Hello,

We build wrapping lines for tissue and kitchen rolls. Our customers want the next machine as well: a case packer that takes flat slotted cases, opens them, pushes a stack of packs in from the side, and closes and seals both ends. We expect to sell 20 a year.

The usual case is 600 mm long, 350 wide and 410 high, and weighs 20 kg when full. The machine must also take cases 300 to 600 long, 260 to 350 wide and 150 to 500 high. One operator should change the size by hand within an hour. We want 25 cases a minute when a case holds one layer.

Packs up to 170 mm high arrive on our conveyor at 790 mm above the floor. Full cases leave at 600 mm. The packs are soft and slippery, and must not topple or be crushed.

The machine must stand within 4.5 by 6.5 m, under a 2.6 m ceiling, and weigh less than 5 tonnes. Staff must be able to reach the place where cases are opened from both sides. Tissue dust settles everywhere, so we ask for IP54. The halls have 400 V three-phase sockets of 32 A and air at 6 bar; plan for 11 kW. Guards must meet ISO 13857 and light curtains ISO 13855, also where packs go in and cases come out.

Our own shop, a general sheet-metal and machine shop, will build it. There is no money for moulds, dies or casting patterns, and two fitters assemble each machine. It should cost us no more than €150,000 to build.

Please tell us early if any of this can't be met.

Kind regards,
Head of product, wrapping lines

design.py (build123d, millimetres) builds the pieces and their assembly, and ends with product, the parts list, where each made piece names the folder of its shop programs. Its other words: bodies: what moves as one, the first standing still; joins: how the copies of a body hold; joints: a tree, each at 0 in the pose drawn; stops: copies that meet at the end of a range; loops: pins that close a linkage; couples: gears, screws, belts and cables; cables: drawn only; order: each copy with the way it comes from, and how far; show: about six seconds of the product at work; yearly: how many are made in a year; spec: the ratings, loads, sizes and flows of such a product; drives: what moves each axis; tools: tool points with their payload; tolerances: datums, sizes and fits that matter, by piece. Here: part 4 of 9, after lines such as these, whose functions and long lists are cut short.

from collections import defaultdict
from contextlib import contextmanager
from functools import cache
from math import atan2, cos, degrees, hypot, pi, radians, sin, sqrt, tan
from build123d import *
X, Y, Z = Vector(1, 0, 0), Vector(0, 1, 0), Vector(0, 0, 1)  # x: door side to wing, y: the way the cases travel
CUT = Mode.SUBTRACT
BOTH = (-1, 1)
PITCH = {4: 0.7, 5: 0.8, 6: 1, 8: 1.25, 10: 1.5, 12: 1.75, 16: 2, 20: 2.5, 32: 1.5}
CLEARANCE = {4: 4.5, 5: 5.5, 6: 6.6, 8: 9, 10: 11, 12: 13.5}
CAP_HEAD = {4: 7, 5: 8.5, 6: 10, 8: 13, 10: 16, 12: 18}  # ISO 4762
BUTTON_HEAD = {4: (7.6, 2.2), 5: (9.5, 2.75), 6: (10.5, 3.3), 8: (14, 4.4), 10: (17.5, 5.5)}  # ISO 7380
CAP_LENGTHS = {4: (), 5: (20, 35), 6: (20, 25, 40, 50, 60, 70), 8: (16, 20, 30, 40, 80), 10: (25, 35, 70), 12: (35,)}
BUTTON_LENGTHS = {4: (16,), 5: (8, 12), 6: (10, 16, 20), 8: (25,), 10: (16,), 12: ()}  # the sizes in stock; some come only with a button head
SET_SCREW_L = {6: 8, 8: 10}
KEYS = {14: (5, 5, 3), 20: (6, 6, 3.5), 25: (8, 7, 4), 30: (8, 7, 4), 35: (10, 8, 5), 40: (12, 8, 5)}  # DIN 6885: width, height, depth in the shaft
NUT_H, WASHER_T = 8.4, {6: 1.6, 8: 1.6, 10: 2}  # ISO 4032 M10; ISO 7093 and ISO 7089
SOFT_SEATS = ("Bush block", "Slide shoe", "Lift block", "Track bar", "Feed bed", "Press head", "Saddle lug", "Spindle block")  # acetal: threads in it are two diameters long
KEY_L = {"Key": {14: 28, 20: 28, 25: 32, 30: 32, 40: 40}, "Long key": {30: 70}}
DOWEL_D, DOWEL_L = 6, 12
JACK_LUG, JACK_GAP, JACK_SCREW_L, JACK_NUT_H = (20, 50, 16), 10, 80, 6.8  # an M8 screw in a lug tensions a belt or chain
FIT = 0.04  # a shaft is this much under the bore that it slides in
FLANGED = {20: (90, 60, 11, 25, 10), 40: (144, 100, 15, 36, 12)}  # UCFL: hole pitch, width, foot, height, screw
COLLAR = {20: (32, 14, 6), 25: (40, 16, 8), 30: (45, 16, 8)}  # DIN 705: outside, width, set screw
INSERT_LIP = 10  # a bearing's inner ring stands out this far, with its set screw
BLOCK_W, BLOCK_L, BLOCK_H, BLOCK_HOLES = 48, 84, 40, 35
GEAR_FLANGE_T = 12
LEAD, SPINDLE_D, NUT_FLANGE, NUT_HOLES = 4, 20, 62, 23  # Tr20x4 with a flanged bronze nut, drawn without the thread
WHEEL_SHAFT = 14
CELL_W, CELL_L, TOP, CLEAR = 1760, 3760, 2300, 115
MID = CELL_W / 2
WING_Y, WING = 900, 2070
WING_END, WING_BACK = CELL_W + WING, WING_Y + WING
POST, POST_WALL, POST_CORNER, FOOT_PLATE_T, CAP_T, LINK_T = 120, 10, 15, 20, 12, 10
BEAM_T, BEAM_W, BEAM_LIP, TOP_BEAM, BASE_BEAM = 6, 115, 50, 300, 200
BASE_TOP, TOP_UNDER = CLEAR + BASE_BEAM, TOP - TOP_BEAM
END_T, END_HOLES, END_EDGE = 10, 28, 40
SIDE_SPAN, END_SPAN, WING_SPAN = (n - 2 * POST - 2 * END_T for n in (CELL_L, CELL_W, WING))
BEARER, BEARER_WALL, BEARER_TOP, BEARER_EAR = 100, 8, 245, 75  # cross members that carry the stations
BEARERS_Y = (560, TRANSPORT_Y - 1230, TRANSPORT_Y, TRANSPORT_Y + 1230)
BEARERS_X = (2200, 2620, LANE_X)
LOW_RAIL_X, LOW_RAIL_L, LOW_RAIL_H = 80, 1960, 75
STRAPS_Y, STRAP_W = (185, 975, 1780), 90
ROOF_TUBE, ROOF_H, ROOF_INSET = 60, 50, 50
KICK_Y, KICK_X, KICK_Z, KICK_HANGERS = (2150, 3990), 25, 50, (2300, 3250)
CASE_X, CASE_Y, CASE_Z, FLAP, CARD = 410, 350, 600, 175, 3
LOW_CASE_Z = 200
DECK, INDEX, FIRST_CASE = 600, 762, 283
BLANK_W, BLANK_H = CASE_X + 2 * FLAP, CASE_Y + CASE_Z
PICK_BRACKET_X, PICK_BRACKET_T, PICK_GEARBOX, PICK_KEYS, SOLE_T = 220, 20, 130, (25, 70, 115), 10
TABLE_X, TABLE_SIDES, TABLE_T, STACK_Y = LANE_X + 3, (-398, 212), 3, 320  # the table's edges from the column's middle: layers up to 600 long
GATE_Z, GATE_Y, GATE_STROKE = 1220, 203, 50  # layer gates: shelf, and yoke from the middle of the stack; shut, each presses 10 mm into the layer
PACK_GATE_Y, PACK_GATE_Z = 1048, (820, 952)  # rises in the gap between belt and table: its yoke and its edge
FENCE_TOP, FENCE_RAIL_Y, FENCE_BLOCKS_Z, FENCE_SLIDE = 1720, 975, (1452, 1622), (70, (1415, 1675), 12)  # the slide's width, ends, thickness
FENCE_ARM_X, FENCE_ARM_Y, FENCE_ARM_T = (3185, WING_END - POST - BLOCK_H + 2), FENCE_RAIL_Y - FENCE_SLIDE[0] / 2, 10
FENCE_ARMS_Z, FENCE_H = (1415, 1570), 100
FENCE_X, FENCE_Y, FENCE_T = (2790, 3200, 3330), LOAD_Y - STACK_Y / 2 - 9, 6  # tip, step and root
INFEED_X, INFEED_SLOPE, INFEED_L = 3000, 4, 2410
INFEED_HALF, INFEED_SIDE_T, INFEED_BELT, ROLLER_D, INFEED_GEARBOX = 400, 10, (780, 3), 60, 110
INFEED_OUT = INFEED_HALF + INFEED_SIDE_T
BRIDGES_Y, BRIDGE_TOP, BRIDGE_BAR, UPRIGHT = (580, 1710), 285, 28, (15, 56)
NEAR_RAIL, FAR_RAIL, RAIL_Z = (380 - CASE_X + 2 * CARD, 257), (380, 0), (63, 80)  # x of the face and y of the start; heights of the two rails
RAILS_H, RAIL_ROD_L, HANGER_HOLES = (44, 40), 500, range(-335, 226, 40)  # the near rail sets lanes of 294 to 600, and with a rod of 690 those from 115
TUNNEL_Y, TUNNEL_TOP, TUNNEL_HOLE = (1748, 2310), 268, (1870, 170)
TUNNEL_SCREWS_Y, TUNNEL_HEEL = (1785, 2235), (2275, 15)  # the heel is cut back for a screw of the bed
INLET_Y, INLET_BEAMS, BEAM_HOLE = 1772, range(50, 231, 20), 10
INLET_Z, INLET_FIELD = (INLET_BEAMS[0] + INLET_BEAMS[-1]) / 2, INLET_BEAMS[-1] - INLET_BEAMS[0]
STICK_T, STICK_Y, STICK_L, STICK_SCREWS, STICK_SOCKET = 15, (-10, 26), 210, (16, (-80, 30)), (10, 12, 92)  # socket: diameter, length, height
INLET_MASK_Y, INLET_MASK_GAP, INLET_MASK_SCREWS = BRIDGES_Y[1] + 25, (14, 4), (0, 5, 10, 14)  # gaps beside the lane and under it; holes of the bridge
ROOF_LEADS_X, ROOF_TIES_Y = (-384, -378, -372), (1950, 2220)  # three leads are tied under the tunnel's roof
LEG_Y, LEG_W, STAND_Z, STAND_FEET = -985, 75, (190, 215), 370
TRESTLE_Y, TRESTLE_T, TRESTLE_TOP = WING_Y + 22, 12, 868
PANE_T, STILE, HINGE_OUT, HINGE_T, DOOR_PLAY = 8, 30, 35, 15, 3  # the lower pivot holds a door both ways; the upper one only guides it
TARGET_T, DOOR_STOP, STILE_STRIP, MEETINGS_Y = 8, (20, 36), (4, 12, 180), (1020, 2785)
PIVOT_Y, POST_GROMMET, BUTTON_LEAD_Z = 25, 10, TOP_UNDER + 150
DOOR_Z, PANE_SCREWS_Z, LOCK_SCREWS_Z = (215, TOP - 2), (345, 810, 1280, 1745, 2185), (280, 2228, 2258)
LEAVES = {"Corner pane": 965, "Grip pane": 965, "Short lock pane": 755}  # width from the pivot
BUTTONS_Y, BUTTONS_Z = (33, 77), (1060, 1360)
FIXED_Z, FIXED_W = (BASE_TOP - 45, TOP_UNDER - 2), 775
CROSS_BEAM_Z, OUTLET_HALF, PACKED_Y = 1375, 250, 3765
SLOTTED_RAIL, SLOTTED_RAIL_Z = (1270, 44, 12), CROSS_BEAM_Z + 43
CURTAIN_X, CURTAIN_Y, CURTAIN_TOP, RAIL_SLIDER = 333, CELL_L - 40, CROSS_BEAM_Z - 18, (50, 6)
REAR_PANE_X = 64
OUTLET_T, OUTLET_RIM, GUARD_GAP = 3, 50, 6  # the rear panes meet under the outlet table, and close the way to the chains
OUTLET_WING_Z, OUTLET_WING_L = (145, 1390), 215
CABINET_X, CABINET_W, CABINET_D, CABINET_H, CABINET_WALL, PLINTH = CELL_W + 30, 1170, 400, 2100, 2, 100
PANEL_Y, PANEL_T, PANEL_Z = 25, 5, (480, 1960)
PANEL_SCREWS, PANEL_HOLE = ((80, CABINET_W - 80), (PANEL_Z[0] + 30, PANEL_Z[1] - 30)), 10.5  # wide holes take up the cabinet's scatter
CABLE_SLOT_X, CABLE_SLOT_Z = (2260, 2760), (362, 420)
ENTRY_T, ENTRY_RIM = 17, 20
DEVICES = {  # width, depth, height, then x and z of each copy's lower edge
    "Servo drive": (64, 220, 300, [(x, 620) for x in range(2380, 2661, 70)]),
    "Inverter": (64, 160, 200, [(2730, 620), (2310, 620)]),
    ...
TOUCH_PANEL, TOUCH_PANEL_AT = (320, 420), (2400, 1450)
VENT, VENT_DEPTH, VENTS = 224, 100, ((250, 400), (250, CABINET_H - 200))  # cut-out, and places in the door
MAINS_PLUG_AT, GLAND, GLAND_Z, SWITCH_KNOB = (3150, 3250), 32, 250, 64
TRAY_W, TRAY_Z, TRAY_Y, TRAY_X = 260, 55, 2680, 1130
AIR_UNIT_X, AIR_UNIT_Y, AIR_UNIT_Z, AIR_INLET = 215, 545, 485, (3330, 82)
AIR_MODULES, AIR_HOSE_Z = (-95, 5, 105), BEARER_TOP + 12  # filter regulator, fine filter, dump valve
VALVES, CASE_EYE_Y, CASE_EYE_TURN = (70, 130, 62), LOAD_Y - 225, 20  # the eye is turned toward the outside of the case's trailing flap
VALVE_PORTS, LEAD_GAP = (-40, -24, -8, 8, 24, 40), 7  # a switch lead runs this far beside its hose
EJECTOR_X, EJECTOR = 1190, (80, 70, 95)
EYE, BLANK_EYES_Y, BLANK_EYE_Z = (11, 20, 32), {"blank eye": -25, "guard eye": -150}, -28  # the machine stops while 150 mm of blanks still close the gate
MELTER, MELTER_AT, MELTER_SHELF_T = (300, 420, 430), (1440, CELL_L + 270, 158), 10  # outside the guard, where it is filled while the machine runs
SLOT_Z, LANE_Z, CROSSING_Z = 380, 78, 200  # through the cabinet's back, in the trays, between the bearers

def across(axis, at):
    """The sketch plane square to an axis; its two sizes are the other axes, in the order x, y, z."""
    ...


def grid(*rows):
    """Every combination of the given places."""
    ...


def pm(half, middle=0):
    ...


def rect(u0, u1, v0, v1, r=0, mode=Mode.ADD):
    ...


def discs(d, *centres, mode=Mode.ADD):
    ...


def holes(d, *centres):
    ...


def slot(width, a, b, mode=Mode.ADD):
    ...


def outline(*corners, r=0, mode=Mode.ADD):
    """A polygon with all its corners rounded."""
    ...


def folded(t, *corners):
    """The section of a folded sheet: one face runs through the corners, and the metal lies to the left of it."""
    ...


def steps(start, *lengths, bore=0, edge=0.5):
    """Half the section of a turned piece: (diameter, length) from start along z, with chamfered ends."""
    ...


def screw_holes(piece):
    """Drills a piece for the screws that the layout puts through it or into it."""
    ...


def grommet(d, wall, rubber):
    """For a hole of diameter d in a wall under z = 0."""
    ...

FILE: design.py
@cache
def make_tunnel():
    """Keeps hands from the opening into the wing. Its rear end is plumb, close to the panes, so the only way in is through the light curtain."""
    end, (heel_y, heel_z), eaves = TUNNEL_Y[1], TUNNEL_HEEL, TUNNEL_TOP - 10
    with BuildPart() as part:
        with BuildSketch(across(Y, TUNNEL_Y[0])):
            folded(2, *[(side * INFEED_OUT, z) for side, z in ((-1, -25), (-1, TUNNEL_TOP), (1, TUNNEL_TOP), (1, -25))])
        extrude(amount=TUNNEL_Y[1] - TUNNEL_Y[0], dir=Y)
        with BuildSketch(across(X, -INFEED_OUT - 2)):
            discs(110, TUNNEL_HOLE)
            outline((end, eaves), (end - (eaves - heel_z) * tan(radians(INFEED_SLOPE)), heel_z), TUNNEL_HEEL, (heel_y, -25), (end, -25))
        extrude(amount=2 * INFEED_OUT + 4, dir=X, mode=CUT)
        with BuildSketch(across(X, INFEED_OUT)):
            slot(BEAM_HOLE + 2, *grid(INLET_Y, pm(INLET_FIELD / 2, INLET_Z)))
        extrude(amount=2, dir=X, mode=CUT)
        with BuildSketch(across(Z, TUNNEL_TOP)):
            discs(5, *grid(pm(12, ROOF_LEADS_X[1]), ROOF_TIES_Y))
        extrude(amount=2, dir=Z, mode=CUT)
        screw_holes("Tunnel")
    return part.part


@cache
def make_tunnel_cover():
    """Closes a hand hole of the tunnel; screwed on from inside."""
    with BuildPart() as part:
        with BuildSketch(across(Z, 0)):
            discs(136)
        extrude(amount=8, dir=Z)
        screw_holes("Tunnel cover")
    return part.part


@cache
def make_inlet_light_curtain():
    # One of two like sticks that face each other head to foot; stops the machine if anything but a pack enters the tunnel
    d, length, height = STICK_SOCKET
    with BuildPart() as part:
        with BuildSketch(across(Z, -STICK_L / 2)):
            rect(0, STICK_T, *STICK_Y, 2)
        extrude(amount=STICK_L, dir=Z)
        with BuildSketch(across(X, STICK_T - 1)):
            slot(BEAM_HOLE, *grid(0, pm(INLET_FIELD / 2)))
        extrude(amount=1, dir=X, mode=CUT)
        with BuildSketch(across(Y, STICK_Y[1])):
            discs(d, (STICK_T / 2, height))
        extrude(amount=length, dir=Y)
        screw_holes("Inlet light curtain")
    return part.part


@cache
def make_inlet_mask():
    # Format part that closes the tunnel's mouth beside the lane, so that no arm gets past a pack while the curtain is muted
    (side, under), half, lintel = INLET_MASK_GAP, INFEED_OUT - 1, BRIDGE_TOP - 2 * BRIDGE_BAR - 1
    near, far = NEAR_RAIL[0] - side, FAR_RAIL[0] + side
    over_belt, over_rail = ROLLER_D / 2 + INFEED_BELT[1] + under, RAIL_Z[1] + RAILS_H[1] / 2 + under
    with BuildPart() as part:
        with BuildSketch(across(Y, 0)):
            outline((-half, over_belt), (near, over_belt), (near, lintel), (far, lintel), (far, over_rail), (half, over_rail),
                (half, BRIDGE_TOP), (-half, BRIDGE_TOP), r=4)
        extrude(amount=BEAM_T, dir=Y)
        screw_holes("Inlet mask")
    return part.part


@cache
def make_stand_leg():
    """Leg of the infeed's stand."""
    with BuildPart() as part:
        with BuildSketch(across(X, -5)):
            rect(*pm(LEG_W / 2), STAND_Z[0], 808, 4)
        extrude(amount=10, dir=X)
        with BuildSketch(across(X, -5)):
            discs(6, *grid(0, (410, 520, 630)))
        extrude(amount=10, dir=X, mode=CUT)
        screw_holes("Stand leg")
    return part.part


@cache
def make_stand_bar():
    """Joins the legs and takes the feet."""
    with BuildPart() as part:
        with BuildSketch(across(X, -INFEED_OUT)):
            rect(*pm(35), *STAND_Z)
        extrude(amount=2 * INFEED_OUT, dir=X)
        screw_holes("Stand bar")
    return part.part


@cache
def make_stand_foot():
    """Levelling foot of the stand."""
    with BuildPart() as part:
        with BuildSketch(Plane.XZ):
            outline((0, 0), (55, 0), (55, 6), (18, 18), (14, 30), (8, 34), (8, 279), (7, 280), (0, 280))
        revolve(axis=Axis.Z)
        with BuildSketch(across(Z, 40)):
            RegularPolygon(12, 6, major_radius=False)
        extrude(amount=22, dir=Z)
    return part.part


@cache
def make_nut_m16():
    """Locknut of a stand foot."""
    with BuildPart() as part:
        with BuildSketch(across(Z, 0)):
            RegularPolygon(12, 6, major_radius=False)
            holes(16)
        extrude(amount=8, dir=Z)
    return part.part


@cache
def make_trestle():
    # Carries the infeed's head on the wing's base, and closes the guard under it
    with BuildPart() as part:
        with BuildSketch(across(Y, -TRESTLE_T / 2)):
            rect(*pm(INFEED_HALF), BASE_TOP, TRESTLE_TOP, 4)
        extrude(amount=TRESTLE_T, dir=Y)
        screw_holes("Trestle")
    return part.part


@cache
def make_trestle_foot():
    # Welded to the trestle, and screwed down from above
    with BuildPart() as part:
        with BuildSketch(across(Z, 0)):
            rect(*pm(INFEED_HALF), 0, 72, 3)
        extrude(amount=SOLE_T, dir=Z)
        screw_holes("Trestle foot")
    return part.part


@cache
def make_pack_gate():
    # Holds the next packs back while the table is away; the belt first draws them off the gap
    with BuildPart() as part:
        reach = PACK_GATE_Y - TRESTLE_Y - TRESTLE_T / 2
        with BuildSketch(across(Y, TABLE_SIDES[0])):
            folded(TABLE_T, (PACK_GATE_Z[1] - PACK_GATE_Z[0], reach), (0, reach), (0, 4))
        extrude(amount=TABLE_SIDES[1] - TABLE_SIDES[0] - 5, dir=Y)
        screw_holes("Pack gate")
    return part.part


def door_pane(width, window=False):
    with BuildSketch(across(X, -PANE_T / 2)) as section:
        rect(-STILE / 2, width, *DOOR_Z, 5)
    extrude(section.sketch, amount=PANE_T, dir=X)
    if window:
        with BuildSketch(across(X, -PANE_T / 2)) as section:
            rect(STILE / 2 + 1, BUTTONS_Y[1] + 10, BUTTONS_Z[0] - 8, BUTTONS_Z[1] + 8, 6)
        extrude(section.sketch, amount=PANE_T, dir=X, mode=CUT)


@cache
def make_hinge_stile():
    """Upright on which a door turns."""
    with BuildPart() as part:
        with BuildSketch(across(Z, CLEAR)):
            Rectangle(STILE, STILE)
        extrude(amount=TOP - DOOR_PLAY - CLEAR, dir=Z)
        screw_holes("Hinge stile")
    return part.part


@cache
def make_lock_stile():
    """Stiffens a door's free edge."""
    with BuildPart() as part:
        with BuildSketch(across(Z, DOOR_Z[0])):
            Rectangle(STILE, 20)
        extrude(amount=2270 - DOOR_Z[0], dir=Z)
        screw_holes("Lock stile")
    return part.part


@cache
def make_grip_stile():
    """Stiffens a door and is its handle."""
    with BuildPart() as part:
        with BuildSketch(across(Z, DOOR_Z[0])):
            Rectangle(STILE, 35)
        extrude(amount=2210 - DOOR_Z[0], dir=Z)
        screw_holes("Grip stile")
    return part.part


@cache
def make_stile_strip():
    """Wear strip at the foot of a door's stile."""
    with BuildPart() as part:
        with BuildSketch(across(Z, 0)):
            rect(0, STILE_STRIP[0], *pm(STILE_STRIP[1] / 2))
        extrude(amount=STILE_STRIP[2], dir=Z)
        screw_holes("Stile strip")
    return part.part


@cache
def make_meeting_plate():
    """Backs the gap between two doors, on the top beam's lip."""
    with BuildPart() as part:
        with BuildSketch(across(X, -3)):
            rect(*pm(45), -80, -16, 4)
            holes(11, *grid(pm(24), -64))
        extrude(amount=3, dir=X)
        screw_holes("Meeting plate")
    return part.part


@cache
def make_corner_pane():
    """Door leaf with a window for the button strip; it is drilled for either stile."""
    with BuildPart() as part:
        door_pane(LEAVES["Corner pane"], True)
        screw_holes("Corner pane")
    return part.part


@cache
def make_grip_pane():
    """Door pane."""
    with BuildPart() as part:
        door_pane(LEAVES["Grip pane"])
        screw_holes("Grip pane")
    return part.part


@cache
def make_short_lock_pane():
    """Narrow door pane."""
    with BuildPart() as part:
        door_pane(LEAVES["Short lock pane"])
        screw_holes("Short lock pane")
    return part.part


@cache
def make_gap_pane():
    # Closes the cell between the side door and the wing
    with BuildPart() as part:
        with BuildSketch(across(X, 0)):
            rect(WING_Y - 114, WING_Y - PANE_T - 2, FIXED_Z[0], TOP - 5, 6)
        extrude(amount=PANE_T, dir=X)
        screw_holes("Gap pane")
    return part.part


@cache
def make_hinge_plate():
    """Carries a door's pivot; the upper one also its stop."""
    with BuildPart() as part:
        with BuildSketch(across(Z, 0)):
            outline((-45, -18), (HINGE_OUT + 58, -18), (HINGE_OUT + 58, 18), (-45, 18), r=8)
            holes(10)
        extrude(amount=HINGE_T, dir=Z)
        screw_holes("Hinge plate")
    return part.part


@cache
def make_door_stop():
    # Ends a door's swing
    with BuildPart() as part:
        with BuildSketch(Plane.XZ):
            steps(-12, (8, 12), DOOR_STOP)
        revolve(axis=Axis.Z)
    return part.part


@cache
def make_door_target():
    """The switch's magnet holds it."""
    with BuildPart() as part:
        with BuildSketch(across(X, 0)):
            RectangleRounded(40, 70, 4)
        extrude(amount=TARGET_T, dir=X)
        screw_holes("Door target")
    return part.part


@cache
def make_door_switch():
    """Holds a door shut and reports it."""
    with BuildPart() as part:
        with BuildSketch(across(Z, 0)):
            rect(0, 52, -20, 20, 4)
        extrude(amount=185, dir=Z)
        with BuildSketch(across(Y, -30)):
            discs(14, (34, 30))
        extrude(amount=60, dir=Y)
        screw_holes("Door switch")
    return part.part


@cache
def make_post_grommet():
    # Lines the hole for a button strip's lead
    with BuildPart() as part:
        grommet(POST_GROMMET, POST_WALL, 2)
    return part.part


@cache
def make_button_strip():
    """Buttons on a corner post."""
    with BuildPart() as part:
        with BuildSketch(across(X, 0)):
            rect(*pm((BUTTONS_Y[1] - BUTTONS_Y[0]) / 2), *BUTTONS_Z, 4)
        extrude(amount=34, dir=X)
        with BuildSketch(across(X, 34)):
            discs(28, *grid(0, range(BUTTONS_Z[0] + 46, BUTTONS_Z[1] - 40, 52)))
        extrude(amount=5, dir=X)
        screw_holes("Button strip")
    return part.part


@cache
def make_near_infeed_pane():
    """Closes the wing's front between the cell and the infeed."""
    with BuildPart() as part:
        with BuildSketch(across(Y, -PANE_T)):
            rect(CELL_W + 65, INFEED_X - INFEED_OUT - 8, FIXED_Z[0], GATE_Z - 54, 6)
        extrude(amount=PANE_T, dir=Y)
        screw_holes("Near infeed pane")
    return part.part


@cache
def make_far_infeed_pane():
    """Closes the wing's front beyond the infeed."""
    with BuildPart() as part:
        with BuildSketch(across(Y, -PANE_T)):
            rect(INFEED_X + INFEED_OUT + 12, WING_END - 30, FIXED_Z[0], GATE_Z - 54, 6)
        extrude(amount=PANE_T, dir=Y)
        screw_holes("Far infeed pane")
    return part.part


@cache
def make_wing_pane():
    """Closes the wing's front over the infeed."""
    with BuildPart() as part:
        with BuildSketch(across(Y, -PANE_T)):
            rect(CELL_W + 65, WING_END - 30, GATE_Z + 4, FIXED_Z[1], 6)
        extrude(amount=PANE_T, dir=Y)
        screw_holes("Wing pane")
    return part.part


@cache
def make_fixed_pane():
    # Closes the guard on each side of the cabinet
    with BuildPart() as part:
        with BuildSketch(across(Y, -PANE_T / 2)):
            rect(-30, FIXED_W - 30, FIXED_Z[0], TOP - 5, 6)
        extrude(amount=PANE_T, dir=Y)
        screw_holes("Fixed pane")
    return part.part

@cache
def make_pane_stile():
    # Stiffens a fixed pane's free edge
    with BuildPart() as part:
        with BuildSketch(across(Z, BASE_TOP + 2)):
            Rectangle(STILE, STILE)
        extrude(amount=TOP_UNDER - BASE_TOP - 4, dir=Z)
        screw_holes("Pane stile")
    return part.part


@cache
def make_infeed_stile():
    # Backs the near infeed pane's inner edge
    with BuildPart() as part:
        with BuildSketch(across(Z, BASE_TOP + 2)):
            Rectangle(STILE, STILE)
        extrude(amount=GATE_Z - BASE_TOP - 20, dir=Z)
        screw_holes("Infeed stile")
    return part.part


@cache
def make_pane_rail():
    # Backs its top edge
    with BuildPart() as part:
        with BuildSketch(across(X, CELL_W + POST + 10)):
            rect(0, 10, GATE_Z - 80, GATE_Z - 20)
        extrude(amount=INFEED_X - INFEED_OUT - CELL_W - POST - 75, dir=X)
        screw_holes("Pane rail")
    return part.part


@cache
def make_outlet_pane():
    """Closes the rear beside the outlet and under its table, with a notch for the table's rim."""
    (low, top), mouth, middle, under = FIXED_Z, MID - OUTLET_HALF - 60, MID - GUARD_GAP / 2, DECK - OUTLET_T - GUARD_GAP
    (outer, inner), notch = pm(OUTLET_T / 2 + GUARD_GAP, MID - OUTLET_HALF + OUTLET_T / 2), DECK - OUTLET_RIM - GUARD_GAP
    with BuildPart() as part:
        with BuildSketch(across(Y, -PANE_T / 2)):
            outline((REAR_PANE_X, low), (middle, low), (middle, under), (inner, under), (inner, notch), (outer, notch), (outer, under),
                (mouth, under), (mouth, top), (REAR_PANE_X, top), r=6)
        extrude(amount=PANE_T, dir=Y)
        screw_holes("Outlet pane")
    return part.part


@cache
def make_outlet_top_pane():
    """Closes the rear over the outlet."""
    with BuildPart() as part:
        with BuildSketch(across(Y, 0)):
            rect(*pm(OUTLET_HALF + 57, MID), CROSS_BEAM_Z, FIXED_Z[1], 6)
        extrude(amount=PANE_T, dir=Y)
        screw_holes("Outlet top pane")
    return part.part


@cache
def make_rear_cross_beam():
    """Beam over the outlet."""
    with BuildPart() as part:
        with BuildSketch(across(Y, 0)):
            folded(BEAM_T, (0, 0), (BEAM_W, 0), (BEAM_W, TOP_BEAM), (0, TOP_BEAM), (0, TOP_BEAM - BEAM_LIP))
        extrude(amount=END_SPAN, dir=Y)
        with BuildSketch(across(X, BEAM_W - BEAM_T)):
            rect(30, 220, 62, 100, 5)
            rect(150, END_SPAN - 150, 32, 54, 5)
            slot(10, (57, 200), (57, 220))
            slot(10, (57, 245), (57, 265))
        extrude(amount=BEAM_T, dir=X, mode=CUT)
        with BuildSketch(across(X, BEAM_W - BEAM_T)):
            discs(11, *grid(pm(22, END_SPAN / 2), (210, 250)))
            discs(6, (200, 147))
        extrude(amount=BEAM_T, dir=X, mode=CUT)
        screw_holes("Rear cross beam")
    return part.part


@cache
def make_outlet_table():
    """The sealed cases slide out over it; its legs end behind the rear panes, and back them."""
    with BuildPart() as part:
        half = ((OUTLET_HALF + 50, BASE_TOP + OUTLET_T), (OUTLET_HALF, BASE_TOP + OUTLET_T), (OUTLET_HALF, DECK))
        with BuildSketch(across(Y, CELL_L - BEAM_W)):
            folded(OUTLET_T, *half, *[(-x, z) for x, z in half[::-1]])
        extrude(amount=BEAM_W + OUTLET_WING_L, dir=Y)
        with BuildSketch(across(X, 0)):
            rect(CELL_L - 1, CELL_L + 2 * OUTLET_WING_L, 0, DECK - OUTLET_RIM, 5)
        extrude(amount=MID, both=True, mode=CUT)
        screw_holes("Outlet table")
    return part.part


@cache
def make_slotted_rail():
    """Rail on the rear cross beam, along which the light curtain's halves are set."""
    with BuildPart() as part:
        length, height, thick = SLOTTED_RAIL
        with BuildSketch(across(Y, -thick)):
            RectangleRounded(length, height, 3)
            for side in BOTH:
                slot(CLEARANCE[10], (side * 20, 0), (side * (length / 2 - 50), 0), CUT)
        extrude(amount=thick, dir=Y)
        screw_holes("Slotted rail")
    return part.part


@cache
def make_rail_slider():
    """Angle that hangs one half of the light curtain from the slotted rail."""
    with BuildPart() as part:
        width, thick = RAIL_SLIDER
        face = CELL_L - BEAM_W - SLOTTED_RAIL[2] - thick
        with BuildSketch(across(X, -width / 2)):
            folded(thick, (face, SLOTTED_RAIL_Z + 20), (face, CURTAIN_TOP), (CURTAIN_Y + STILE, CURTAIN_TOP))
        extrude(amount=width, dir=X)
        screw_holes("Rail slider")
    return part.part


@cache
def make_light_curtain():
    # Sender or receiver; stops the machine if anything but a leaving case is in the mouth
    with BuildPart() as part:
        with BuildSketch(across(Z, DECK)):
            rect(*pm(STILE / 2), 0, STILE, 4)
        extrude(amount=CURTAIN_TOP - DECK, dir=Z)
        screw_holes("Light curtain")
    return part.part


@cache
def make_outlet_wing():
    """Frame beside the outlet that keeps people clear of it."""
    with BuildPart() as part:
        half = (OUTLET_WING_Z[1] - OUTLET_WING_Z[0]) / 2
        with BuildSketch(across(Z, -half)):
            folded(6, (0, OUTLET_WING_L), (0, 0), (REAR_PANE_X - 4, 0))
        extrude(amount=2 * half, dir=Z)
        with BuildSketch(across(X, 0)):
            rect(50, OUTLET_WING_L - 35, 35 - half, half - 35, 15)
        extrude(amount=6, dir=X, mode=CUT)
        screw_holes("Outlet wing")
    return part.part


@cache
def make_fence_slide():
    """Carries the fence's arms on two rail blocks."""
    with BuildPart() as part:
        width, ends, thick = FENCE_SLIDE
        with BuildSketch(across(Z, BLOCK_H)):
            rect(*pm(width / 2), *ends, 2)
        extrude(amount=thick, dir=Z)
        screw_holes("Fence slide")
    return part.part


@cache
def make_fence_arm():
    """Level bar of the stack fence's frame; the fence can be screwed to either of the two."""
    with BuildPart() as part:
        with BuildSketch(across(X, FENCE_ARM_X[0])):
            rect(FENCE_ARM_Y - FENCE_ARM_T, FENCE_ARM_Y, 0, FENCE_H)
        extrude(amount=FENCE_ARM_X[1] - FENCE_ARM_X[0], dir=X)
        screw_holes("Fence arm")
    return part.part


@cache
def make_stack_fence():
    """Level bar that steadies the layers which stand above the gates."""
    with BuildPart() as part:
        tip, step_x, root = FENCE_X
        with BuildSketch(across(Z, 0)):
            folded(FENCE_T, (tip, FENCE_Y - FENCE_T), (step_x, FENCE_Y - FENCE_T), (step_x, FENCE_ARM_Y), (root, FENCE_ARM_Y))
        extrude(amount=FENCE_H, dir=Z)
        with BuildSketch(across(Y, FENCE_Y - FENCE_T)):
            discs(10, *grid(range(2950, 3151, 100), FENCE_H / 2), *grid(3100, pm(22, FENCE_H / 2)))
        extrude(amount=FENCE_T, dir=Y, mode=CUT)
        screw_holes("Stack fence")
    return part.part


def device(name):
    """A cabinet device on the plane y = 0, with its ears, terminal ledges and cooling slots."""
    width, depth, height, _ = DEVICES[name]
    with BuildSketch(across(Y, 0)) as section:
        rect(*pm(width / 2 - 4), -18, height + 18, 3)
    extrude(section.sketch, amount=3, dir=Y)
    with BuildSketch(across(Y, 3)) as section:
        rect(*pm(width / 2), 0, height, 3)
    extrude(section.sketch, amount=depth - 3, dir=Y)
    with BuildSketch(across(Y, depth)) as section:
        rect(*pm(width / 2 - 8), 12, 34)
        rect(*pm(width / 2 - 8), height - 34, height - 12)
    extrude(section.sketch, amount=12, dir=Y)
    with BuildSketch(across(Y, depth - 2)) as vents:
        with Locations((0, height / 2)), GridLocations(0, 9, 1, 5):
            Rectangle(width - 20, 4)
    extrude(vents.sketch, amount=2, dir=Y, mode=CUT)


def tray(length, top):
    with BuildSketch(across(Y, 0)) as section:
        folded(2, *[(side * x, z) for side, x, z in ((1, TRAY_W / 2 + 35, top), (1, TRAY_W / 2, top), (1, TRAY_W / 2, TRAY_Z), (-1, TRAY_W / 2, TRAY_Z),
            (-1, TRAY_W / 2, top), (-1, TRAY_W / 2 + 35, top))])
    extrude(section.sketch, amount=length, dir=Y)


@cache
def make_cabinet():
    # Control cabinet
    with BuildPart() as part:
        with BuildSketch(across(Y, 0)):
            rect(0, CABINET_W, 0, CABINET_H)
        extrude(amount=CABINET_D, dir=Y)
        with BuildSketch(across(Y, CABINET_WALL)):
            rect(CABINET_WALL, CABINET_W - CABINET_WALL, PLINTH, CABINET_H - CABINET_WALL)
        extrude(amount=CABINET_D - 22, dir=Y, mode=CUT)
        with BuildSketch(across(Y, CABINET_D - 20)):
            rect(30, CABINET_W - 30, PLINTH + 30, CABINET_H - 30)
        extrude(amount=20, dir=Y, mode=CUT)
        with BuildSketch(across(Y, 0)):
            rect(*[x - CABINET_X for x in CABLE_SLOT_X], *CABLE_SLOT_Z, 20)
        extrude(amount=CABINET_WALL, dir=Y, mode=CUT)
        with BuildSketch(across(X, CABINET_W - CABINET_WALL)):
            discs(GLAND + 0.5, (MAINS_PLUG_AT[1] - WING_BACK, GLAND_Z))
        extrude(amount=CABINET_WALL, dir=X, mode=CUT)
        with BuildSketch(across(Y, CABINET_WALL)):
            discs(24, *grid((80, CABINET_W - 80), (PANEL_Z[0] + 30, PANEL_Z[1] - 30)))
        extrude(amount=PANEL_Y - CABINET_WALL, dir=Y)
        screw_holes("Cabinet")
    return part.part


@cache
def make_cabinet_door():
    with BuildPart() as part:
        with BuildSketch(across(Y, 0)):
            rect(2, CABINET_W - 2, PLINTH + 2, CABINET_H - 2, 4)
            rect(*pm(TOUCH_PANEL[0] / 2 - 25, TOUCH_PANEL_AT[0] - CABINET_X), *pm(TOUCH_PANEL[1] / 2 - 25, TOUCH_PANEL_AT[1]), mode=CUT)
        extrude(amount=20, dir=Y)
        with BuildSketch(across(Y, 0)):
            discs(SWITCH_KNOB + 1, (DEVICES["Isolator"][3][0][0] - CABINET_X, DEVICES["Isolator"][3][0][1] + DEVICES["Isolator"][2] / 2))
        extrude(amount=20, dir=Y, mode=CUT)
        with BuildSketch(across(Y, 0)):
            with Locations(*VENTS):
                Rectangle(VENT, VENT)
        extrude(amount=20, dir=Y, mode=CUT)
        screw_holes("Cabinet door")
    return part.part


@cache
def make_filter_fan():
    # One blows filtered air in, one draws it out at the top: 440 W warm it by 7 K
    with BuildPart() as part:
        with BuildSketch(across(Y, -VENT_DEPTH)) as section:
            Rectangle(VENT - 2, VENT - 2)
        extrude(section.sketch, amount=VENT_DEPTH, dir=Y)
        with BuildSketch(across(Y, 0)) as section:
            RectangleRounded(VENT + 36, VENT + 36, 6)
        extrude(section.sketch, amount=10, dir=Y)
        with BuildSketch(across(Y, 3)) as louvres:
            with GridLocations(0, 18, 1, 11):
                Rectangle(VENT - 20, 10)
        extrude(louvres.sketch, amount=7, dir=Y, mode=CUT)
        screw_holes("Filter fan")
    return part.part


@cache
def make_mounting_plate():
    # Carries the cabinet's devices
    with BuildPart() as part:
        with BuildSketch(across(Y, PANEL_Y)):
            rect(50, CABINET_W - 50, *PANEL_Z, 6)
            holes(PANEL_HOLE, *grid(*PANEL_SCREWS))
        extrude(amount=PANEL_T, dir=Y)
        screw_holes("Mounting plate")
    return part.part


@cache
def make_servo_drive():
    # Amplifier of a servo axis
    with BuildPart() as part:
        device("Servo drive")
        screw_holes("Servo drive")
    return part.part


@cache
def make_inverter():
    # Runs the infeed
    with BuildPart() as part:
        device("Inverter")
        screw_holes("Inverter")
    return part.part


@cache
def make_power_supply():
    # Source of the 24 V rail
    with BuildPart() as part:
        device("Power supply")
        screw_holes("Power supply")
    return part.part


@cache
def make_controller():
    # Runs the cycle
    with BuildPart() as part:
        device("Controller")
        screw_holes("Controller")
    return part.part


@cache
def make_safety_controller():
    # Watches the doors and stop buttons
    with BuildPart() as part:
        device("Safety controller")
        screw_holes("Safety controller")
    return part.part


@cache
def make_contactor():
    # Two in series cut the drives
    with BuildPart() as part:
        device("Contactor")
        screw_holes("Contactor")
    return part.part


@cache
def make_breaker_row():
    # Two rows protect the feeders of the drives, the third those of the melter and the power supply
    with BuildPart() as part:
        device("Breaker row")
        screw_holes("Breaker row")
    return part.part


@cache
def make_isolator():
    # Takes the mains lead
    with BuildPart() as part:
        device("Isolator")
        with BuildSketch(across(Y, 90)):
            discs(12.1, (0, DEVICES["Isolator"][2] / 2))
        extrude(amount=40, dir=Y, mode=CUT)
        screw_holes("Isolator")
    return part.part


@cache
def make_isolator_handle():
    # Its shaft, and the handle in the cabinet's door
    with BuildPart() as part:
        reach = CABINET_D - PANEL_Y - PANEL_T
        with BuildSketch(Plane.XZ):
            steps(92, (12, reach - 92), (SWITCH_KNOB, 26))
        revolve(axis=Axis.Z)
        with BuildSketch(across(Z, reach + 26)):
            RectangleRounded(SWITCH_KNOB - 6, 14, 5)
        extrude(amount=22, dir=Z)
    return part.part


@cache
def make_cable_entry():
    # Seals and grips the cables in the cabinet's back; its inserts are drawn as two open rows
    with BuildPart() as part:
        (left, right), (low, high) = CABLE_SLOT_X, CABLE_SLOT_Z
        with BuildSketch(across(Y, -ENTRY_T)):
            rect(left - ENTRY_RIM, right + ENTRY_RIM, low - ENTRY_RIM, high + ENTRY_RIM, 6)
            for z in pm(11, SLOT_Z + 11):
                rect(left + 2, right - 2, *pm(7, z), 5, CUT)
        extrude(amount=ENTRY_T, dir=Y)
        screw_holes("Cable entry")
    return part.part


@cache
def make_cable_gland():
    # Grips the mains lead
    with BuildPart() as part:
        with BuildSketch(Plane.XZ):
            steps(-12, (GLAND, 12), (36, 30))
        revolve(axis=Axis.Z)
        with BuildSketch(across(Z, 0)):
            RegularPolygon(20, 6, major_radius=False)
        extrude(amount=8, dir=Z)
        with BuildSketch(across(Z, -12)):
            discs(20.2)
        extrude(amount=42, dir=Z, mode=CUT)
    return part.part


@cache
def make_gland_nut():
    # Holds the gland in the cabinet's wall
    with BuildPart() as part:
        with BuildSketch(across(Z, 0)):
            RegularPolygon(20, 6, major_radius=False)
        extrude(amount=7, dir=Z)
        screw_holes("Gland nut")
    return part.part


@cache
def make_touch_panel():
    # Operator's panel
    with BuildPart() as part:
        with BuildSketch(across(Y, 0)):
            RectangleRounded(*TOUCH_PANEL, 10)
        extrude(amount=12, dir=Y)
        with BuildSketch(across(Y, -60)):
            Rectangle(TOUCH_PANEL[0] - 54, TOUCH_PANEL[1] - 54)
        extrude(amount=60, dir=Y)
        with BuildSketch(across(Y, 12)):
            discs(22, (0, -140))
        extrude(amount=20, dir=Y)
        with BuildSketch(across(Y, 32)):
            discs(40, (0, -140))
        extrude(amount=12, dir=Y)
        with BuildSketch(across(Y, 11)):
            rect(-112, 112, -10, 160)
        extrude(amount=1, dir=Y, mode=CUT)
        screw_holes("Touch panel")
    return part.part


@cache
def make_earth_lug():
    # End of an earth wire
    with BuildPart() as part:
        with BuildSketch(across(Z, 0)):
            slot(14, (0, 0), (14, 0))
        extrude(amount=2, dir=Z)
        with BuildSketch(across(X, 12)):
            discs(9, (0, 4.6))
        extrude(amount=16, dir=X)
        screw_holes("Earth lug")
    return part.part


@cache
def make_mains_plug():
    # Supply plug
    with BuildPart() as part:
        with BuildSketch(across(X, 0)):
            discs(36, (0, 37))
        extrude(amount=40, dir=X)
        with BuildSketch(across(X, 40)):
            discs(74, (0, 37))
        extrude(amount=90, dir=X)
        with BuildSketch(across(X, 130)):
            discs(63, (0, 37))
        extrude(amount=45, dir=X)
    return part.part


@cache
def make_cross_tray():
    # Takes the cables under the base from the wing to the cell
    with BuildPart() as part:
        tray(1200, CLEAR)
        with BuildSketch(across(Z, CLEAR - 30)):
            rect(-200, 200, 700, 1300)
        extrude(amount=30, dir=Z, mode=CUT)
        screw_holes("Cross tray")
    return part.part


@cache
def make_long_tray():
    # Takes the cables along the cell
    with BuildPart() as part:
        tray(1900, BEARER_TOP - BEARER)
        screw_holes("Long tray")
    return part.part


@cache
def make_air_bracket():
    """Carries the air unit under a drip lid."""
    with BuildPart() as part:
        with BuildSketch(across(Y, -190)):
            folded(6, (70, 0), (0, 0), (0, 365), (-90, 365))
        extrude(amount=380, dir=Y)
        screw_holes("Air bracket")
    return part.part


@cache
def make_air_unit():
    """Filters the air and dumps it at a stop: three modules between couplers and end brackets."""
    with BuildPart() as part:
        regulator, fine, valve = AIR_MODULES
        with BuildSketch(across(Y, -175)):
            rect(-62, -8, -27, 27, 10)
        extrude(amount=350, dir=Y)
        with BuildSketch(across(Z, -40)):
            for y in AIR_MODULES:
                rect(-76, 0, *pm(39, y), 14)
        extrude(amount=80, dir=Z)
        with BuildSketch(across(Z, -35)):
            for y, half in ((-155, 12), (-45, 6), (55, 6), (158, 11)):
                rect(-70, 0, *pm(half, y), 2)
        extrude(amount=70, dir=Z)
        for y, start, lengths in ((regulator, -175, ((14, 15), (50, 25), (64, 95))), (regulator, 40, ((50, 20), (38, 32), (46, 26))),
            (fine, -160, ((12, 20), (44, 12), (62, 88))), (valve, -130, ((30, 70), (20, 20))), (valve, 40, ((34, 38), (16, 10)))):
            with BuildSketch(Plane((-38, y, 0), x_dir=X, z_dir=-Y)):
                steps(start, *lengths, edge=2)
            revolve(axis=Axis((-38, y, 0), Z))
        with BuildSketch(across(X, -90)):
            discs(44, (regulator, 0))
        extrude(amount=14, dir=X)
        with BuildSketch(across(X, -90)):
            discs(36, (regulator, 0))
        extrude(amount=2, dir=X, mode=CUT)
        screw_holes("Air unit")
    return part.part


@cache
def make_inlet_bracket():
    """Carries the air coupling under the base."""
    with BuildPart() as part:
        with BuildSketch(across(Y, -65)):
            folded(4, (0, -57), (0, -4), (55, -4))
        extrude(amount=130, dir=Y)
        with BuildSketch(across(X, -4)):
            discs(21, (0, AIR_INLET[1] - CLEAR))
        extrude(amount=4, dir=X, mode=CUT)
        screw_holes("Inlet bracket")
    return part.part


@cache
def make_air_coupling():
    """Takes the shop's air."""
    with BuildPart() as part:
        with BuildSketch(Plane.XZ):
            steps(-22, (20, 22), (46, 5), (30, 24), bore=11)
        revolve(axis=Axis.Z)
        screw_holes("Air coupling")
    return part.part


@cache
def make_valve_block():
    # Valves for the cylinders next to it
    with BuildPart() as part:
        with BuildSketch(across(Z, 0)):
            RectangleRounded(*VALVES[:2], 3)
        extrude(amount=26, dir=Z)
        with BuildSketch(across(Z, 26)):
            for y in VALVE_PORTS:
                rect(*pm(VALVES[0] / 2), y - 7.5, y + 7.5, 2)
        extrude(amount=VALVES[2] - 26, dir=Z)
        screw_holes("Valve block")
    return part.part


@cache
def make_vacuum_ejector():
    # Makes the vacuum for each arm's four cups
    with BuildPart() as part:
        with BuildSketch(across(Z, 0)):
            RectangleRounded(EJECTOR[0] + 28, EJECTOR[1], 4)
        extrude(amount=6, dir=Z)
        with BuildSketch(across(Z, 6)):
            RectangleRounded(*EJECTOR[:2], 3)
        extrude(amount=EJECTOR[2] - 6, dir=Z)
        with BuildSketch(across(Z, EJECTOR[2])):
            discs(26, *grid(pm(20), pm(17)))
        extrude(amount=40, dir=Z)
        screw_holes("Vacuum ejector")
    return part.part


@cache
def make_case_eye():
    # Sees that a case stands open at the loader
    with BuildPart() as part:
        with BuildSketch(across(Z, 0)):
            RectangleRounded(30, 60, 5)
        extrude(amount=6, dir=Z)
        with BuildSketch(across(Z, 6)):
            discs(12)
        extrude(amount=130, dir=Z)
        with BuildSketch(across(Z, 136)):
            RectangleRounded(32, 16, 3)
        extrude(amount=44, dir=Z)
        screw_holes("Case eye")
    return part.part


@cache
def make_photo_eye():
    # Sees the first blank, a whole layer on the table, or a pack in the gap before it or at the inlet curtain
    with BuildPart() as part:
        with BuildSketch(across(X, 0)):
            RectangleRounded(*EYE[1:], 2)
        extrude(amount=EYE[0], dir=X)
        screw_holes("Photo eye")
    return part.part


@cache
def make_melter():
    # Melts and pumps the glue
    with BuildPart() as part:
        with BuildSketch(across(Z, 0)):
            RectangleRounded(MELTER[0], MELTER[1] + 60, 10)
        extrude(amount=6, dir=Z)
        with BuildSketch(across(Z, 6)):
            RectangleRounded(*MELTER[:2], 25)
        extrude(amount=MELTER[2] - 6, dir=Z)
        with BuildSketch(across(Z, MELTER[2])):
            rect(-100, 100, -170, 30, 15)
        extrude(amount=22, dir=Z)
        screw_holes("Melter")
    return part.part


@cache
def make_melter_shelf():
    # Carries the melter behind the cell
    with BuildPart() as part:
        web, under = CELL_L - BEAM_W + BEAM_T, MELTER_AT[2] - MELTER_SHELF_T
        with BuildSketch(across(X, -MELTER[0] / 2)):
            folded(MELTER_SHELF_T, (web, under + 102), (web, under), (MELTER_AT[1] + MELTER[1] / 2 + 95, under))
        extrude(amount=MELTER[0], dir=X)
        screw_holes("Melter shelf")
    return part.part


@cache
def make_blank():
    """The first blank in the magazine."""
    with BuildPart() as part:
        with BuildSketch(across(Y, -CARD)):
            rect(*pm(BLANK_W / 2), 0, BLANK_H)
            for side in BOTH:
                rect(side * CASE_X / 2, side * BLANK_W, CASE_Z - 2, CASE_Z + 2, mode=CUT)
        extrude(amount=CARD, dir=Y)
        with BuildSketch(across(Y, -CARD)):
            rect(*pm(BLANK_W), CASE_Z - 2, CASE_Z + 2)
        extrude(amount=2, dir=Y, mode=CUT)
    return part.part


@cache
def make_open_case():
    """The case at the loader, of the low format: a slotted sleeve with four flaps at each end, the top one at the funnel turned back."""
    with BuildPart() as part:
        half = CASE_Y / 2 - 0.2
        with BuildSketch(across(X, -BLANK_W / 2)):
            rect(-half, half, 0, LOW_CASE_Z)
            rect(CARD - half, half - CARD, CARD, LOW_CASE_Z - CARD, mode=CUT)
        extrude(amount=BLANK_W, dir=X)
        for side in BOTH:
            with BuildSketch(across(X, side * CASE_X / 2)):
                with Locations(*grid(pm(half), (0, LOW_CASE_Z))):
                    Rectangle(4 * CARD, 4 * CARD)
            extrude(amount=FLAP, dir=X * side, mode=CUT)
        for x, z, mode in ((CASE_X / 2, LOW_CASE_Z - CARD, CUT), (CASE_X / 2 - FLAP, LOW_CASE_Z, Mode.ADD)):
            with BuildSketch(across(X, x)):
                rect(*pm(half - 2 * CARD), z, z + CARD)
            extrude(amount=FLAP, dir=X, mode=mode)
    return part.part


@cache
def make_packed_case():
    """The case on the outlet table."""
    with BuildPart() as part:
        with BuildSketch(across(Z, 0)):
            RectangleRounded(CASE_X, CASE_Y, 4)
        extrude(amount=CASE_Z, dir=Z)
        with BuildSketch(across(Z, 0)):
            for side in BOTH:
                rect(side * CASE_X / 2, side * (CASE_X / 2 - CARD), -1, 1)
        extrude(amount=CASE_Z, dir=Z, mode=CUT)
    return part.part


@cache
def make_screw(d, length):
    """Socket cap screw, ISO 4762."""
    with BuildPart() as part:
        with BuildSketch(Plane.XZ):
            steps(-length, (d, length), (CAP_HEAD[d], d), edge=0.6)
        revolve(axis=Axis.Z)
        with BuildSketch(Plane.XY.offset(d)):
            RegularPolygon(0.4 * d, 6, major_radius=False)
        extrude(amount=-0.55 * d, mode=CUT)
    return part.part


@cache
def make_button_screw(d, length):
    """Button head screw, ISO 7380."""
    head, high = BUTTON_HEAD[d]
    with BuildPart() as part:
        with BuildSketch(Plane.XZ):
            with BuildLine():
                Polyline((0.4 * d, high), (0, high), (0, -length), (d / 2 - 0.6, -length), (d / 2, 0.6 - length), (d / 2, 0), (head / 2, 0),
                    (head / 2, 0.15 * high))
                RadiusArc((head / 2, 0.15 * high), (0.4 * d, high), -d)
            make_face()
        revolve(axis=Axis.Z)
        with BuildSketch(Plane.XY.offset(high)):
            RegularPolygon(0.31 * d, 6, major_radius=False)
        extrude(amount=-0.6 * high, mode=CUT)
    return part.part


@cache
def make_set_screw(d, length):
    """Set screw, ISO 4026."""
    with BuildPart() as part:
        with BuildSketch(Plane.XZ):
            steps(-length, (d, length), edge=0.6)
        revolve(axis=Axis.Z)
        with BuildSketch():
            RegularPolygon(d / 4, 6, major_radius=False)
        extrude(amount=-0.45 * d, mode=CUT)
    return part.part


@cache
def make_dowel(d, length):
    """Dowel pin, ISO 2338."""
    with BuildPart() as part:
        with BuildSketch(Plane.XZ):
            steps(0, (d, length))
        revolve(axis=Axis.Z)
    return part.part


# Layout: every copy with its screws and joints, in the order of assembly

PLACES, WHERE, BODY, HOLES = defaultdict(list), {}, {}, defaultdict(list)
JOINS, JOINTS, COUPLES, LOOPS, STOPS, DRIVES, CABLES, TOOLS, ORDER = [], [], [], [], [], [], [], [], []
FRAMES, BODIES, STEPS = [Location()], ["frame"], [ORDER]


@contextmanager
def pushed(stack, item):
    stack.append(item)
    yield item
    stack.pop()


def within(frame):
    """Places and directions are given in this frame, inside the present one."""
    return pushed(FRAMES, FRAMES[-1] * frame)


def body(name):
    """What is put in here moves with that joint."""
    return pushed(BODIES, name)


def point(*p):
    return [round(v, 4) for v in (FRAMES[-1] * Pos(*p)).position]


def way(v, frame=None):
    frame = frame or FRAMES[-1]
    return [round(c, 6) + 0.0 for c in (frame * Pos(v)).position - frame.position]


def along(origin, z, x=None):
    """A place with its z along one direction and its x along another."""
    return Plane(origin, x_dir=x or (X if abs(z.X) < 0.5 else Y), z_dir=z).location


def step(copies, come, travel):
    STEPS[-1].append({"put": copies, "in_place": come} if isinstance(come, str) else {"put": copies, "from": way(come), "travel": travel})


def by_way_of(*moves, back=1, **more):
    """The last step, or one further back, goes on from where it ends by these moves, until it is in the open."""
    last = STEPS[-1][-back]
    travel = last.pop("travel")
    last.update(path=[[round(c * travel, 3) for c in last.pop("from")], *map(way, moves)], **more)


@contextmanager
def group(name, come=Z, travel=300):
    """What is put in here is built on the bench, and then goes in as one."""
    with pushed(STEPS, []) as bench:
        yield
    STEPS[-1].append({"group": name, "steps": bench})
    step([f"@{name}"], come, travel)


def copy_of(piece, at, on=None):
    PLACES[piece].append(FRAMES[-1] * (at if isinstance(at, Location) else Pos(*at)))
    copy = f"{piece}-{len(PLACES[piece])}"
    WHERE[copy], BODY[copy] = PLACES[piece][-1], on or BODIES[-1]
    return copy


def put(piece, at=(0, 0, 0), come=Z, travel=60, on=None):
    """Places a copy, and notes the side from which it goes in."""
    copy = copy_of(piece, at, on)
    step([copy], come, travel)
    return copy


def unit(*parts, come=Z, travel=60):
    """Places the (piece, place, body) parts of one bought unit."""
    copies = [copy_of(*part) for part in parts]
    step(copies, come, travel)
    return copies


def hole(copy, mouth, inward, d, depth, thread=None):
    local = WHERE[copy].inverse() * FRAMES[-1]
    entry = (tuple(round(v, 3) + 0.0 for v in (local * Pos(mouth)).position), tuple(way(inward, local)), d, round(depth, 3), thread)
    known, middle = HOLES[copy.rpartition("-")[0]], lambda h: Vector(h[0]) + Vector(h[1]) * (h[3] / 2)
    if not any(entry[2:] == k[2:] and (middle(entry) - middle(k)).length < 0.01 and abs(Vector(entry[1]).dot(Vector(k[1]))) > 0.99 for k in known):
        known.append(entry)


def screws(d, heads, out, grip, through, into, wall=None, kind="Screw", length=None, clearance=None):
    """Screws whose heads face out: clearance holes over the grip, then a blind thread, or one through a wall."""
    stock = BUTTON_LENGTHS[d]
    if kind == "Screw":
        stock = sorted({*stock, *CAP_LENGTHS[d]})
    if not length:
        length = next((n for n in stock if n >= grip + min(wall or 99, (2 if into.startswith(SOFT_SEATS) else 1.25) * d)), stock[-1])
        if wall and length > grip + wall:  # a shorter one, if it still holds by one diameter, doesn't stick out
            length = max((n for n in stock if grip + d <= n <= grip + wall), default=length)
    kind, copies = kind if length in CAP_LENGTHS[d] else "Button screw", []
    for head in map(Vector, heads):
        for copy in [through] if isinstance(through, str) else through:
            hole(copy, head, -out, clearance or CLEARANCE[d], grip)
        hole(into, head - out * grip, -out, d, wall or length - grip + 2 * PITCH[d], "through" if wall else "blind")
        copies.append(copy_of(f"{kind} M{d}x{length}", along(head, out), BODY[into]))
    step(copies, out, length + 2)
    return copies


def buttons(*args, **more):
    return screws(*args, kind="Button screw", **more)


def sunk_screws(mouths, out, thick, sunk, through, into, wall):
    """M5 screws whose heads lie in counterbores."""
    for mouth in map(Vector, mouths):
        hole(through, mouth, -out, 10, sunk)
    screws(5, [Vector(mouth) - out * sunk for mouth in mouths], out, thick - sunk, through, into, wall)


def washed(seats, out, grip, through, into, wall=None, d=6, **more):
    """Screws on washers; those for M6 are large, so that a plastic piece doesn't creep under them."""
    step([copy_of("Large washer" if d == 6 else f"Washer M{d}", along(Vector(seat), out), BODY[into]) for seat in seats], out, 10)
    return screws(d, [Vector(seat) + out * WASHER_T[d] for seat in seats], out, grip + WASHER_T[d], through, into, wall, **more)


def bolts(heads, out, grip, through, wall, into):
    """M10 screws with nuts, where a wall is too thin for a thread."""
    length = next(n for n in CAP_LENGTHS[10] if n >= grip + wall + NUT_H + PITCH[10])
    for head in map(Vector, heads):
        for copy in [through] if isinstance(through, str) else through:
            hole(copy, head, -out, CLEARANCE[10], grip)
        if wall:  # none where the grip takes in a slotted wall
            hole(into, head - out * grip, -out, CLEARANCE[10], wall)
    step([copy_of(f"Screw M10x{length}", along(Vector(head), out), BODY[into]) for head in heads], out, length + 2)
    step([copy_of("Nut M10", along(Vector(head) - out * (grip + wall), -out), BODY[into]) for head in heads], -out, length - grip - wall + 2)


def spare_screws(heads, out, into, wall):
    """Screws that close the tapped mounting holes of an option."""
    for head in map(Vector, heads):
        hole(into, head, -out, 6, wall, "through")
    step([copy_of("Button screw M6x10", along(Vector(head), out), BODY[into]) for head in heads], out, 12)


def set_screw(d, tip, out, wall, into):
    """A set screw through a hub's wall, with its tip on the shaft."""
    length = SET_SCREW_L[d]
    hole(into, Vector(tip) + out * wall, -out, d, wall + d / 3, "through")
    return put(f"Set screw M{d}x{length}", along(Vector(tip) + out * length, out), out, wall + 2, BODY[into])


def dowels(places, out, into, wall, through=None, thick=0):
    """Dowel pins pressed into a wall; what stands out of it locates the next piece."""
    pins = []
    for place in map(Vector, places):
        hole(into, place, -out, DOWEL_D, wall)
        if through:
            hole(through, place, out, DOWEL_D, thick)
        pins.append(copy_of(f"Dowel {DOWEL_D}x{DOWEL_L}", along(place - out * wall, out), BODY[into]))
    step(pins, out, wall + thick + 2)
    join("press", into, *pins)


def tensioner(at, seat, wall):
    """A lug with its screw and lock nut; the screw pushes along -x on what ends at the frame's origin."""
    thick, _, high = JACK_LUG
    with within(at):
        with group(f"tensioner {len(PLACES['Tension lug']) + 1}", travel=30):
            lug = put("Tension lug", (JACK_GAP, 0, 0))
            hole(lug, Vector(JACK_GAP + thick, 0, high / 2), -X, 8, thick, "through")
            with group(f"tension screw {len(PLACES['Tension lug'])}", X, 40):
                put(f"Screw M8x{JACK_SCREW_L}", along((JACK_SCREW_L, 0, high / 2), X))
                put("Nut M8", along((JACK_GAP + thick, 0, high / 2), X), -X, 45)
        screws(6, grid(JACK_GAP + thick / 2, pm(16), high), Z, high, lug, seat, wall)


def join(kind, a, *others):
    JOINS.extend([a, b, kind] for b in others)


def joint(kind, name, at, axis, span=None, on=None, **more):
    JOINTS.append({"name": name, "type": kind, "on": on or BODIES[-1], "moves": name, "at": point(*at), "axis": way(axis),
        **({"range": list(span)} if span else {}), **more})
    return name


def couple(follows, drive, between, **more):
    COUPLES.append({"follows": follows, "drive": drive, "between": list(between), **more})


def drive(name, by, rated, peak, speed, **more):
    DRIVES.append({"joint": name, "by": list(by), "rated": rated, "peak": peak, "speed": speed, **more})


def stop(name, at, *between):
    STOPS.append({"joint": name, "at": at, "between": list(between)})


def key(d, z, on, kind="Key"):
    """A key in its seat, on a shaft along z."""
    size = min(n for n in KEY_L[kind] if KEYS[n] == KEYS[d])
    return put(f"{kind} {size}", along((d / 2 - KEYS[d][2], 0, z), X, Z), X, 8, on)


def bearing(d, at, shaft, travel):
    """A flange bearing pushed on to a shaft, foot first, and locked to it."""
    with within(at):
        housing, ring = unit((f"Housing {d}", (0, 0, 0)), (f"Ring {d}", (0, 0, 0), shaft), travel=travel)
        set_screw(6, (0, d / 2 - FIT / 2, FLANGED[d][3] + INSERT_LIP / 2), Y, 7 + FIT / 2, ring)
    return housing


def bolt_bearing(d, housing, plate, wall):
    pitch, _, foot, _, screw = FLANGED[d]
    with pushed(FRAMES, WHERE[housing]):
        if wall < screw:
            bolts(grid(pm(pitch / 2), 0, foot), Z, foot, housing, wall, plate)
        elif d == 20:
            washed(grid(pm(pitch / 2), 0, foot), Z, foot, housing, plate, wall, screw)
        else:
            screws(screw, grid(pm(pitch / 2), 0, foot), Z, foot, housing, plate, wall)


def collar(d, at, travel, come=Z, on=None):
    outside, width, screw = COLLAR[d]
    with within(at):
        ring = put(f"Collar {d}", come=come, travel=travel, on=on)
        set_screw(screw, (d / 2 - FIT / 2, 0, width / 2), X, (outside - d + FIT) / 2, ring)
    return ring

def wheel(piece, at, on):
    """A handwheel with its key and set screw, on a shaft end along z."""
    with within(at):
        key(WHEEL_SHAFT, 17, on)
        hub = put(piece, travel=40, on=on)
        set_screw(6, (0, WHEEL_SHAFT / 2 - FIT / 2, 10), Y, 10 + FIT / 2, hub)
    return hub


def raise_post(piece, x, y, turn):
    with within(Pos(x, y, CLEAR) * Rot(0, 0, turn)), group(f"post {len(PLACES['Foot']) + 1}"):
        shaft = put(piece)
        plate = put("Foot plate", come=-Z)
        cap = put("Post cap", (0, 0, TOP - CLEAR - CAP_T))
        join("weld", shaft, plate, cap)
        hole(plate, Vector(), Z, 20, FOOT_PLATE_T, "through")
        with group(f"foot {len(PLACES['Foot']) + 1}", -Z, 80):
            put("Foot", (0, 0, -CLEAR))
            put("Nut M20", (0, 0, -10), travel=90)
    return shaft, plate, cap


def bolt_beam(piece, plate, height, length, at, posts):
    with within(at):
        with group(f"{piece} {len(PLACES[piece]) + 1}", -X, 140):
            beam = put(piece, (0, END_T, 0))
            ends = [put(plate, come=-Y), put(plate, (0, END_T + length, 0), Y)]
            join("weld", beam, *ends)
        for end, post, y, out in zip(ends, posts, (END_T, END_T + length), (Y, -Y)):
            screws(10, grid(pm(END_HOLES, POST / 2), y, (END_EDGE, height - END_EDGE)), out, END_T, end, post, POST_WALL)
            by_way_of(out * 30, Z * -22, X * -POST)
    return beam


def bolt_bearer(piece, at, span, beams):
    with within(at):
        with group(f"{piece} {len(PLACES[piece]) + 1}"):
            bearer = put(piece)
            ends = [put("Bearer flange", come=-X), put("Bearer flange", (span - END_T, 0, 0), X)]
            join("weld", bearer, *ends)
        for end, beam, x, out in zip(ends, beams, (-BEAM_T, span + BEAM_T), (-X, X)):
            screws(10, grid(x, pm(BEARER_EAR), pm(30)), out, BEAM_T, beam, end, END_T)
    return bearer


POSTS, CAPS, SOLES, BASES, TOPS, BEARERS = {}, {}, {}, {}, {}, {}


def frame():
    for name, x0, y0, w, d, kinds, beams in (
        ("cell", 0, 0, CELL_W, CELL_L, ("Front post", "Front post", "Rear post", "Rear post"), ("End", "Wing side", "End", "Door side")),
        ("wing", CELL_W, WING_Y, WING, WING, ("Wing post",) * 4, ("Wing",) * 3),
    ):
        corners = ((x0, y0), (x0 + w, y0), (x0 + w, y0 + d), (x0, y0 + d))  # anticlockwise from the front corner on the door side
        for k, (x, y) in enumerate(corners):
            centre = (Pos(x, y) * Rot(0, 0, 90 * k) * Pos(POST / 2, POST / 2)).position
            POSTS[name, k], SOLES[name, k], CAPS[name, k] = raise_post(kinds[k], centre.X, centre.Y, 90 * k)
        for k, kind in enumerate(beams):  # front, wing side, rear, door side
            after = (k + 1) % 4
            at, length = Pos(*corners[after]) * Rot(0, 0, 90 * after) * Pos(0, POST), (d if k % 2 else w) - 2 * POST - 2 * END_T
            BASES[name, k] = bolt_beam(f"{kind} base beam", "Base end plate", BASE_BEAM, length, at * Pos(0, 0, CLEAR), (POSTS[name, after], POSTS[name, k]))
            TOPS[name, k] = bolt_beam(f"{kind} top beam", "Top end plate", TOP_BEAM, length, at * Pos(0, 0, TOP_UNDER), (POSTS[name, after], POSTS[name, k]))
        for y in BEARERS_Y if name == "cell" else ():
            BEARERS[y] = bolt_bearer("Cell bearer", Pos(BEAM_W, y, BEARER_TOP - BEARER / 2), CELL_W - 2 * BEAM_W, (BASES["cell", 3], BASES["cell", 1]))
    for k, y in ((0, WING_Y + POST / 2), (3, WING_BACK - POST / 2)):
        for z, out, beam, plate, wall in ((TOP, Z, TOPS, CAPS, CAP_T), (CLEAR, -Z, BASES, SOLES, FOOT_PLATE_T)):
            with within(along((CELL_W, y, z), out)):
                link = put("Wing link", travel=30)
                screws(6, grid(-45, (-25, 0, 25), LINK_T), Z, LINK_T, link, beam["cell", 1], BEAM_T)
                screws(8, grid((13, 31), 0, LINK_T), Z, LINK_T, link, plate["wing", k], wall)
    for x in BEARERS_X:
        BEARERS[x] = bolt_bearer("Wing bearer", Pos(x, WING_Y + BEAM_W, BEARER_TOP - BEARER / 2) * Rot(0, 0, 90), WING - 2 * BEAM_W,
            (BASES["wing", 0], BASES["wing", 2]))
    for x, turn, k in ((LOW_RAIL_X + 4, 0, 3), (CELL_W - LOW_RAIL_X - 4, 180, 1)):
        with within(Pos(x, LOW_RAIL_L / 2, CLEAR) * Rot(0, 0, turn)):
            rail = put("Low rail", come=X, travel=100)
            screws(6, grid(12, (-720, 0, 720), -4), -Z, 4, rail, BASES["cell", k], BEAM_T)
    for y in STRAPS_Y:
        strap = put("Lip strap", (0, y, CLEAR), -X)
        buttons(6, grid(-BEAM_T, pm(25, y), BASE_TOP - 32), -X, BEAM_T, strap, BASES["cell", 3], BEAM_T)
    for y in MEETINGS_Y:
        buttons(6, grid(-3, pm(24, y), TOP - 32), -X, 3, put("Meeting plate", (0, y, TOP), -X), TOPS["cell", 3], BEAM_T)
    hangers = []
    for y in KICK_HANGERS:
        hangers.append(put("Kick hanger", (KICK_X - 10, y, KICK_Z), -X, 120))
        screws(6, grid((KICK_X + 10, KICK_X + 45), y + 7.5, CLEAR + BEAM_T), Z, BEAM_T, BASES["cell", 3], hangers[-1])
    for dx, dz, out, wall in ((0, 0, -X, 8), (68, 14, X, 10)):
        put("Kick rail", (KICK_X - 10 + dx, KICK_Y[0], KICK_Z + dz), Y, 1200)
        set_screw(6, Vector(KICK_X - 10 + dx, KICK_HANGERS[1] + 7.5, KICK_Z + dz) + out * 6, out, wall, hangers[1])


def bolt_roof_tube(tube_copy, y):
    for x, k in ((BEAM_W - 35, 3), (CELL_W - BEAM_W + 35, 1)):
        put("Roof sleeve", (x, y, TOP + 3), X * (2 - k), 60)
        bolts([(x, y, TOP + ROOF_H)], Z, ROOF_H, tube_copy, BEAM_T, TOPS["cell", k])
        by_way_of(Z * -70, X * (130 * (2 - k)))


def keyed_hub(piece, d, z, wall, on, come=Z, travel=150, screw_z=0):
    """A hub pushed over its key along a shaft on z, and locked by a set screw."""
    key(d, z, on)
    hub = put(piece, (0, 0, z), come, travel, on)
    set_screw(8, (0, d / 2 - FIT / 2, z + screw_z), Y, wall + FIT / 2, hub)
    return hub


def gearmotor(piece, size, bore, at, key_z, shaft, plate, wall, turn=0, travel=None):
    """A hollow-shaft gearmotor pushed on to a keyed shaft end along z, and screwed to the plate below it."""
    with within(at):
        for z in key_z if isinstance(key_z, tuple) else (key_z,):
            key(bore, z, shaft, "Long key" if bore in KEY_L["Long key"] else "Key")
        parts = unit((piece, Rot(0, 0, turn)), (f"{piece} hub", (0, 0, 0), shaft), travel=travel or size + 40)
        with within(Rot(0, 0, turn)):
            screws(8, grid(pm(size / 2 + 7), pm(size / 2 + 7), GEAR_FLANGE_T), Z, GEAR_FLANGE_T, parts[0], plate, wall)
        set_screw(6, (-bore / 2 + FIT / 2, 0, size + 25), -X, 10 + FIT / 2, parts[1])
    return parts


def link_wheel(at, on, travel=40, come=Z):
    with within(at):
        sprocket = put("Link wheel", come=come, travel=travel, on=on)
        set_screw(6, (SPINDLE_D / 2 - FIT / 2, 0, 7), X, 12 + FIT / 2, sprocket)
    return sprocket


def bolt_nut(nut, block, wall=None):
    with pushed(FRAMES, WHERE[nut]):
        screws(5, grid(pm(NUT_HOLES), 0, 10), Z, 10, nut, block, wall)


def counter(at, plate, wall):
    with within(at):
        box = put("Counter", travel=180)
        sunk_screws([(0, 22, 30)], Z, 30, 4, box, plate, wall)


def eye(name, at, seat, wall=None):
    """A photo eye with its side on a face at x = 0; its lead leaves along -z."""
    with within(at):
        PARTS[name] = put("Photo eye", come=X, travel=20)
        screws(4, grid(EYE[0], 0, pm(11)), X, EYE[0], PARTS[name], seat, wall)


PARTS = {}  # copies that a later station is screwed to or wired to
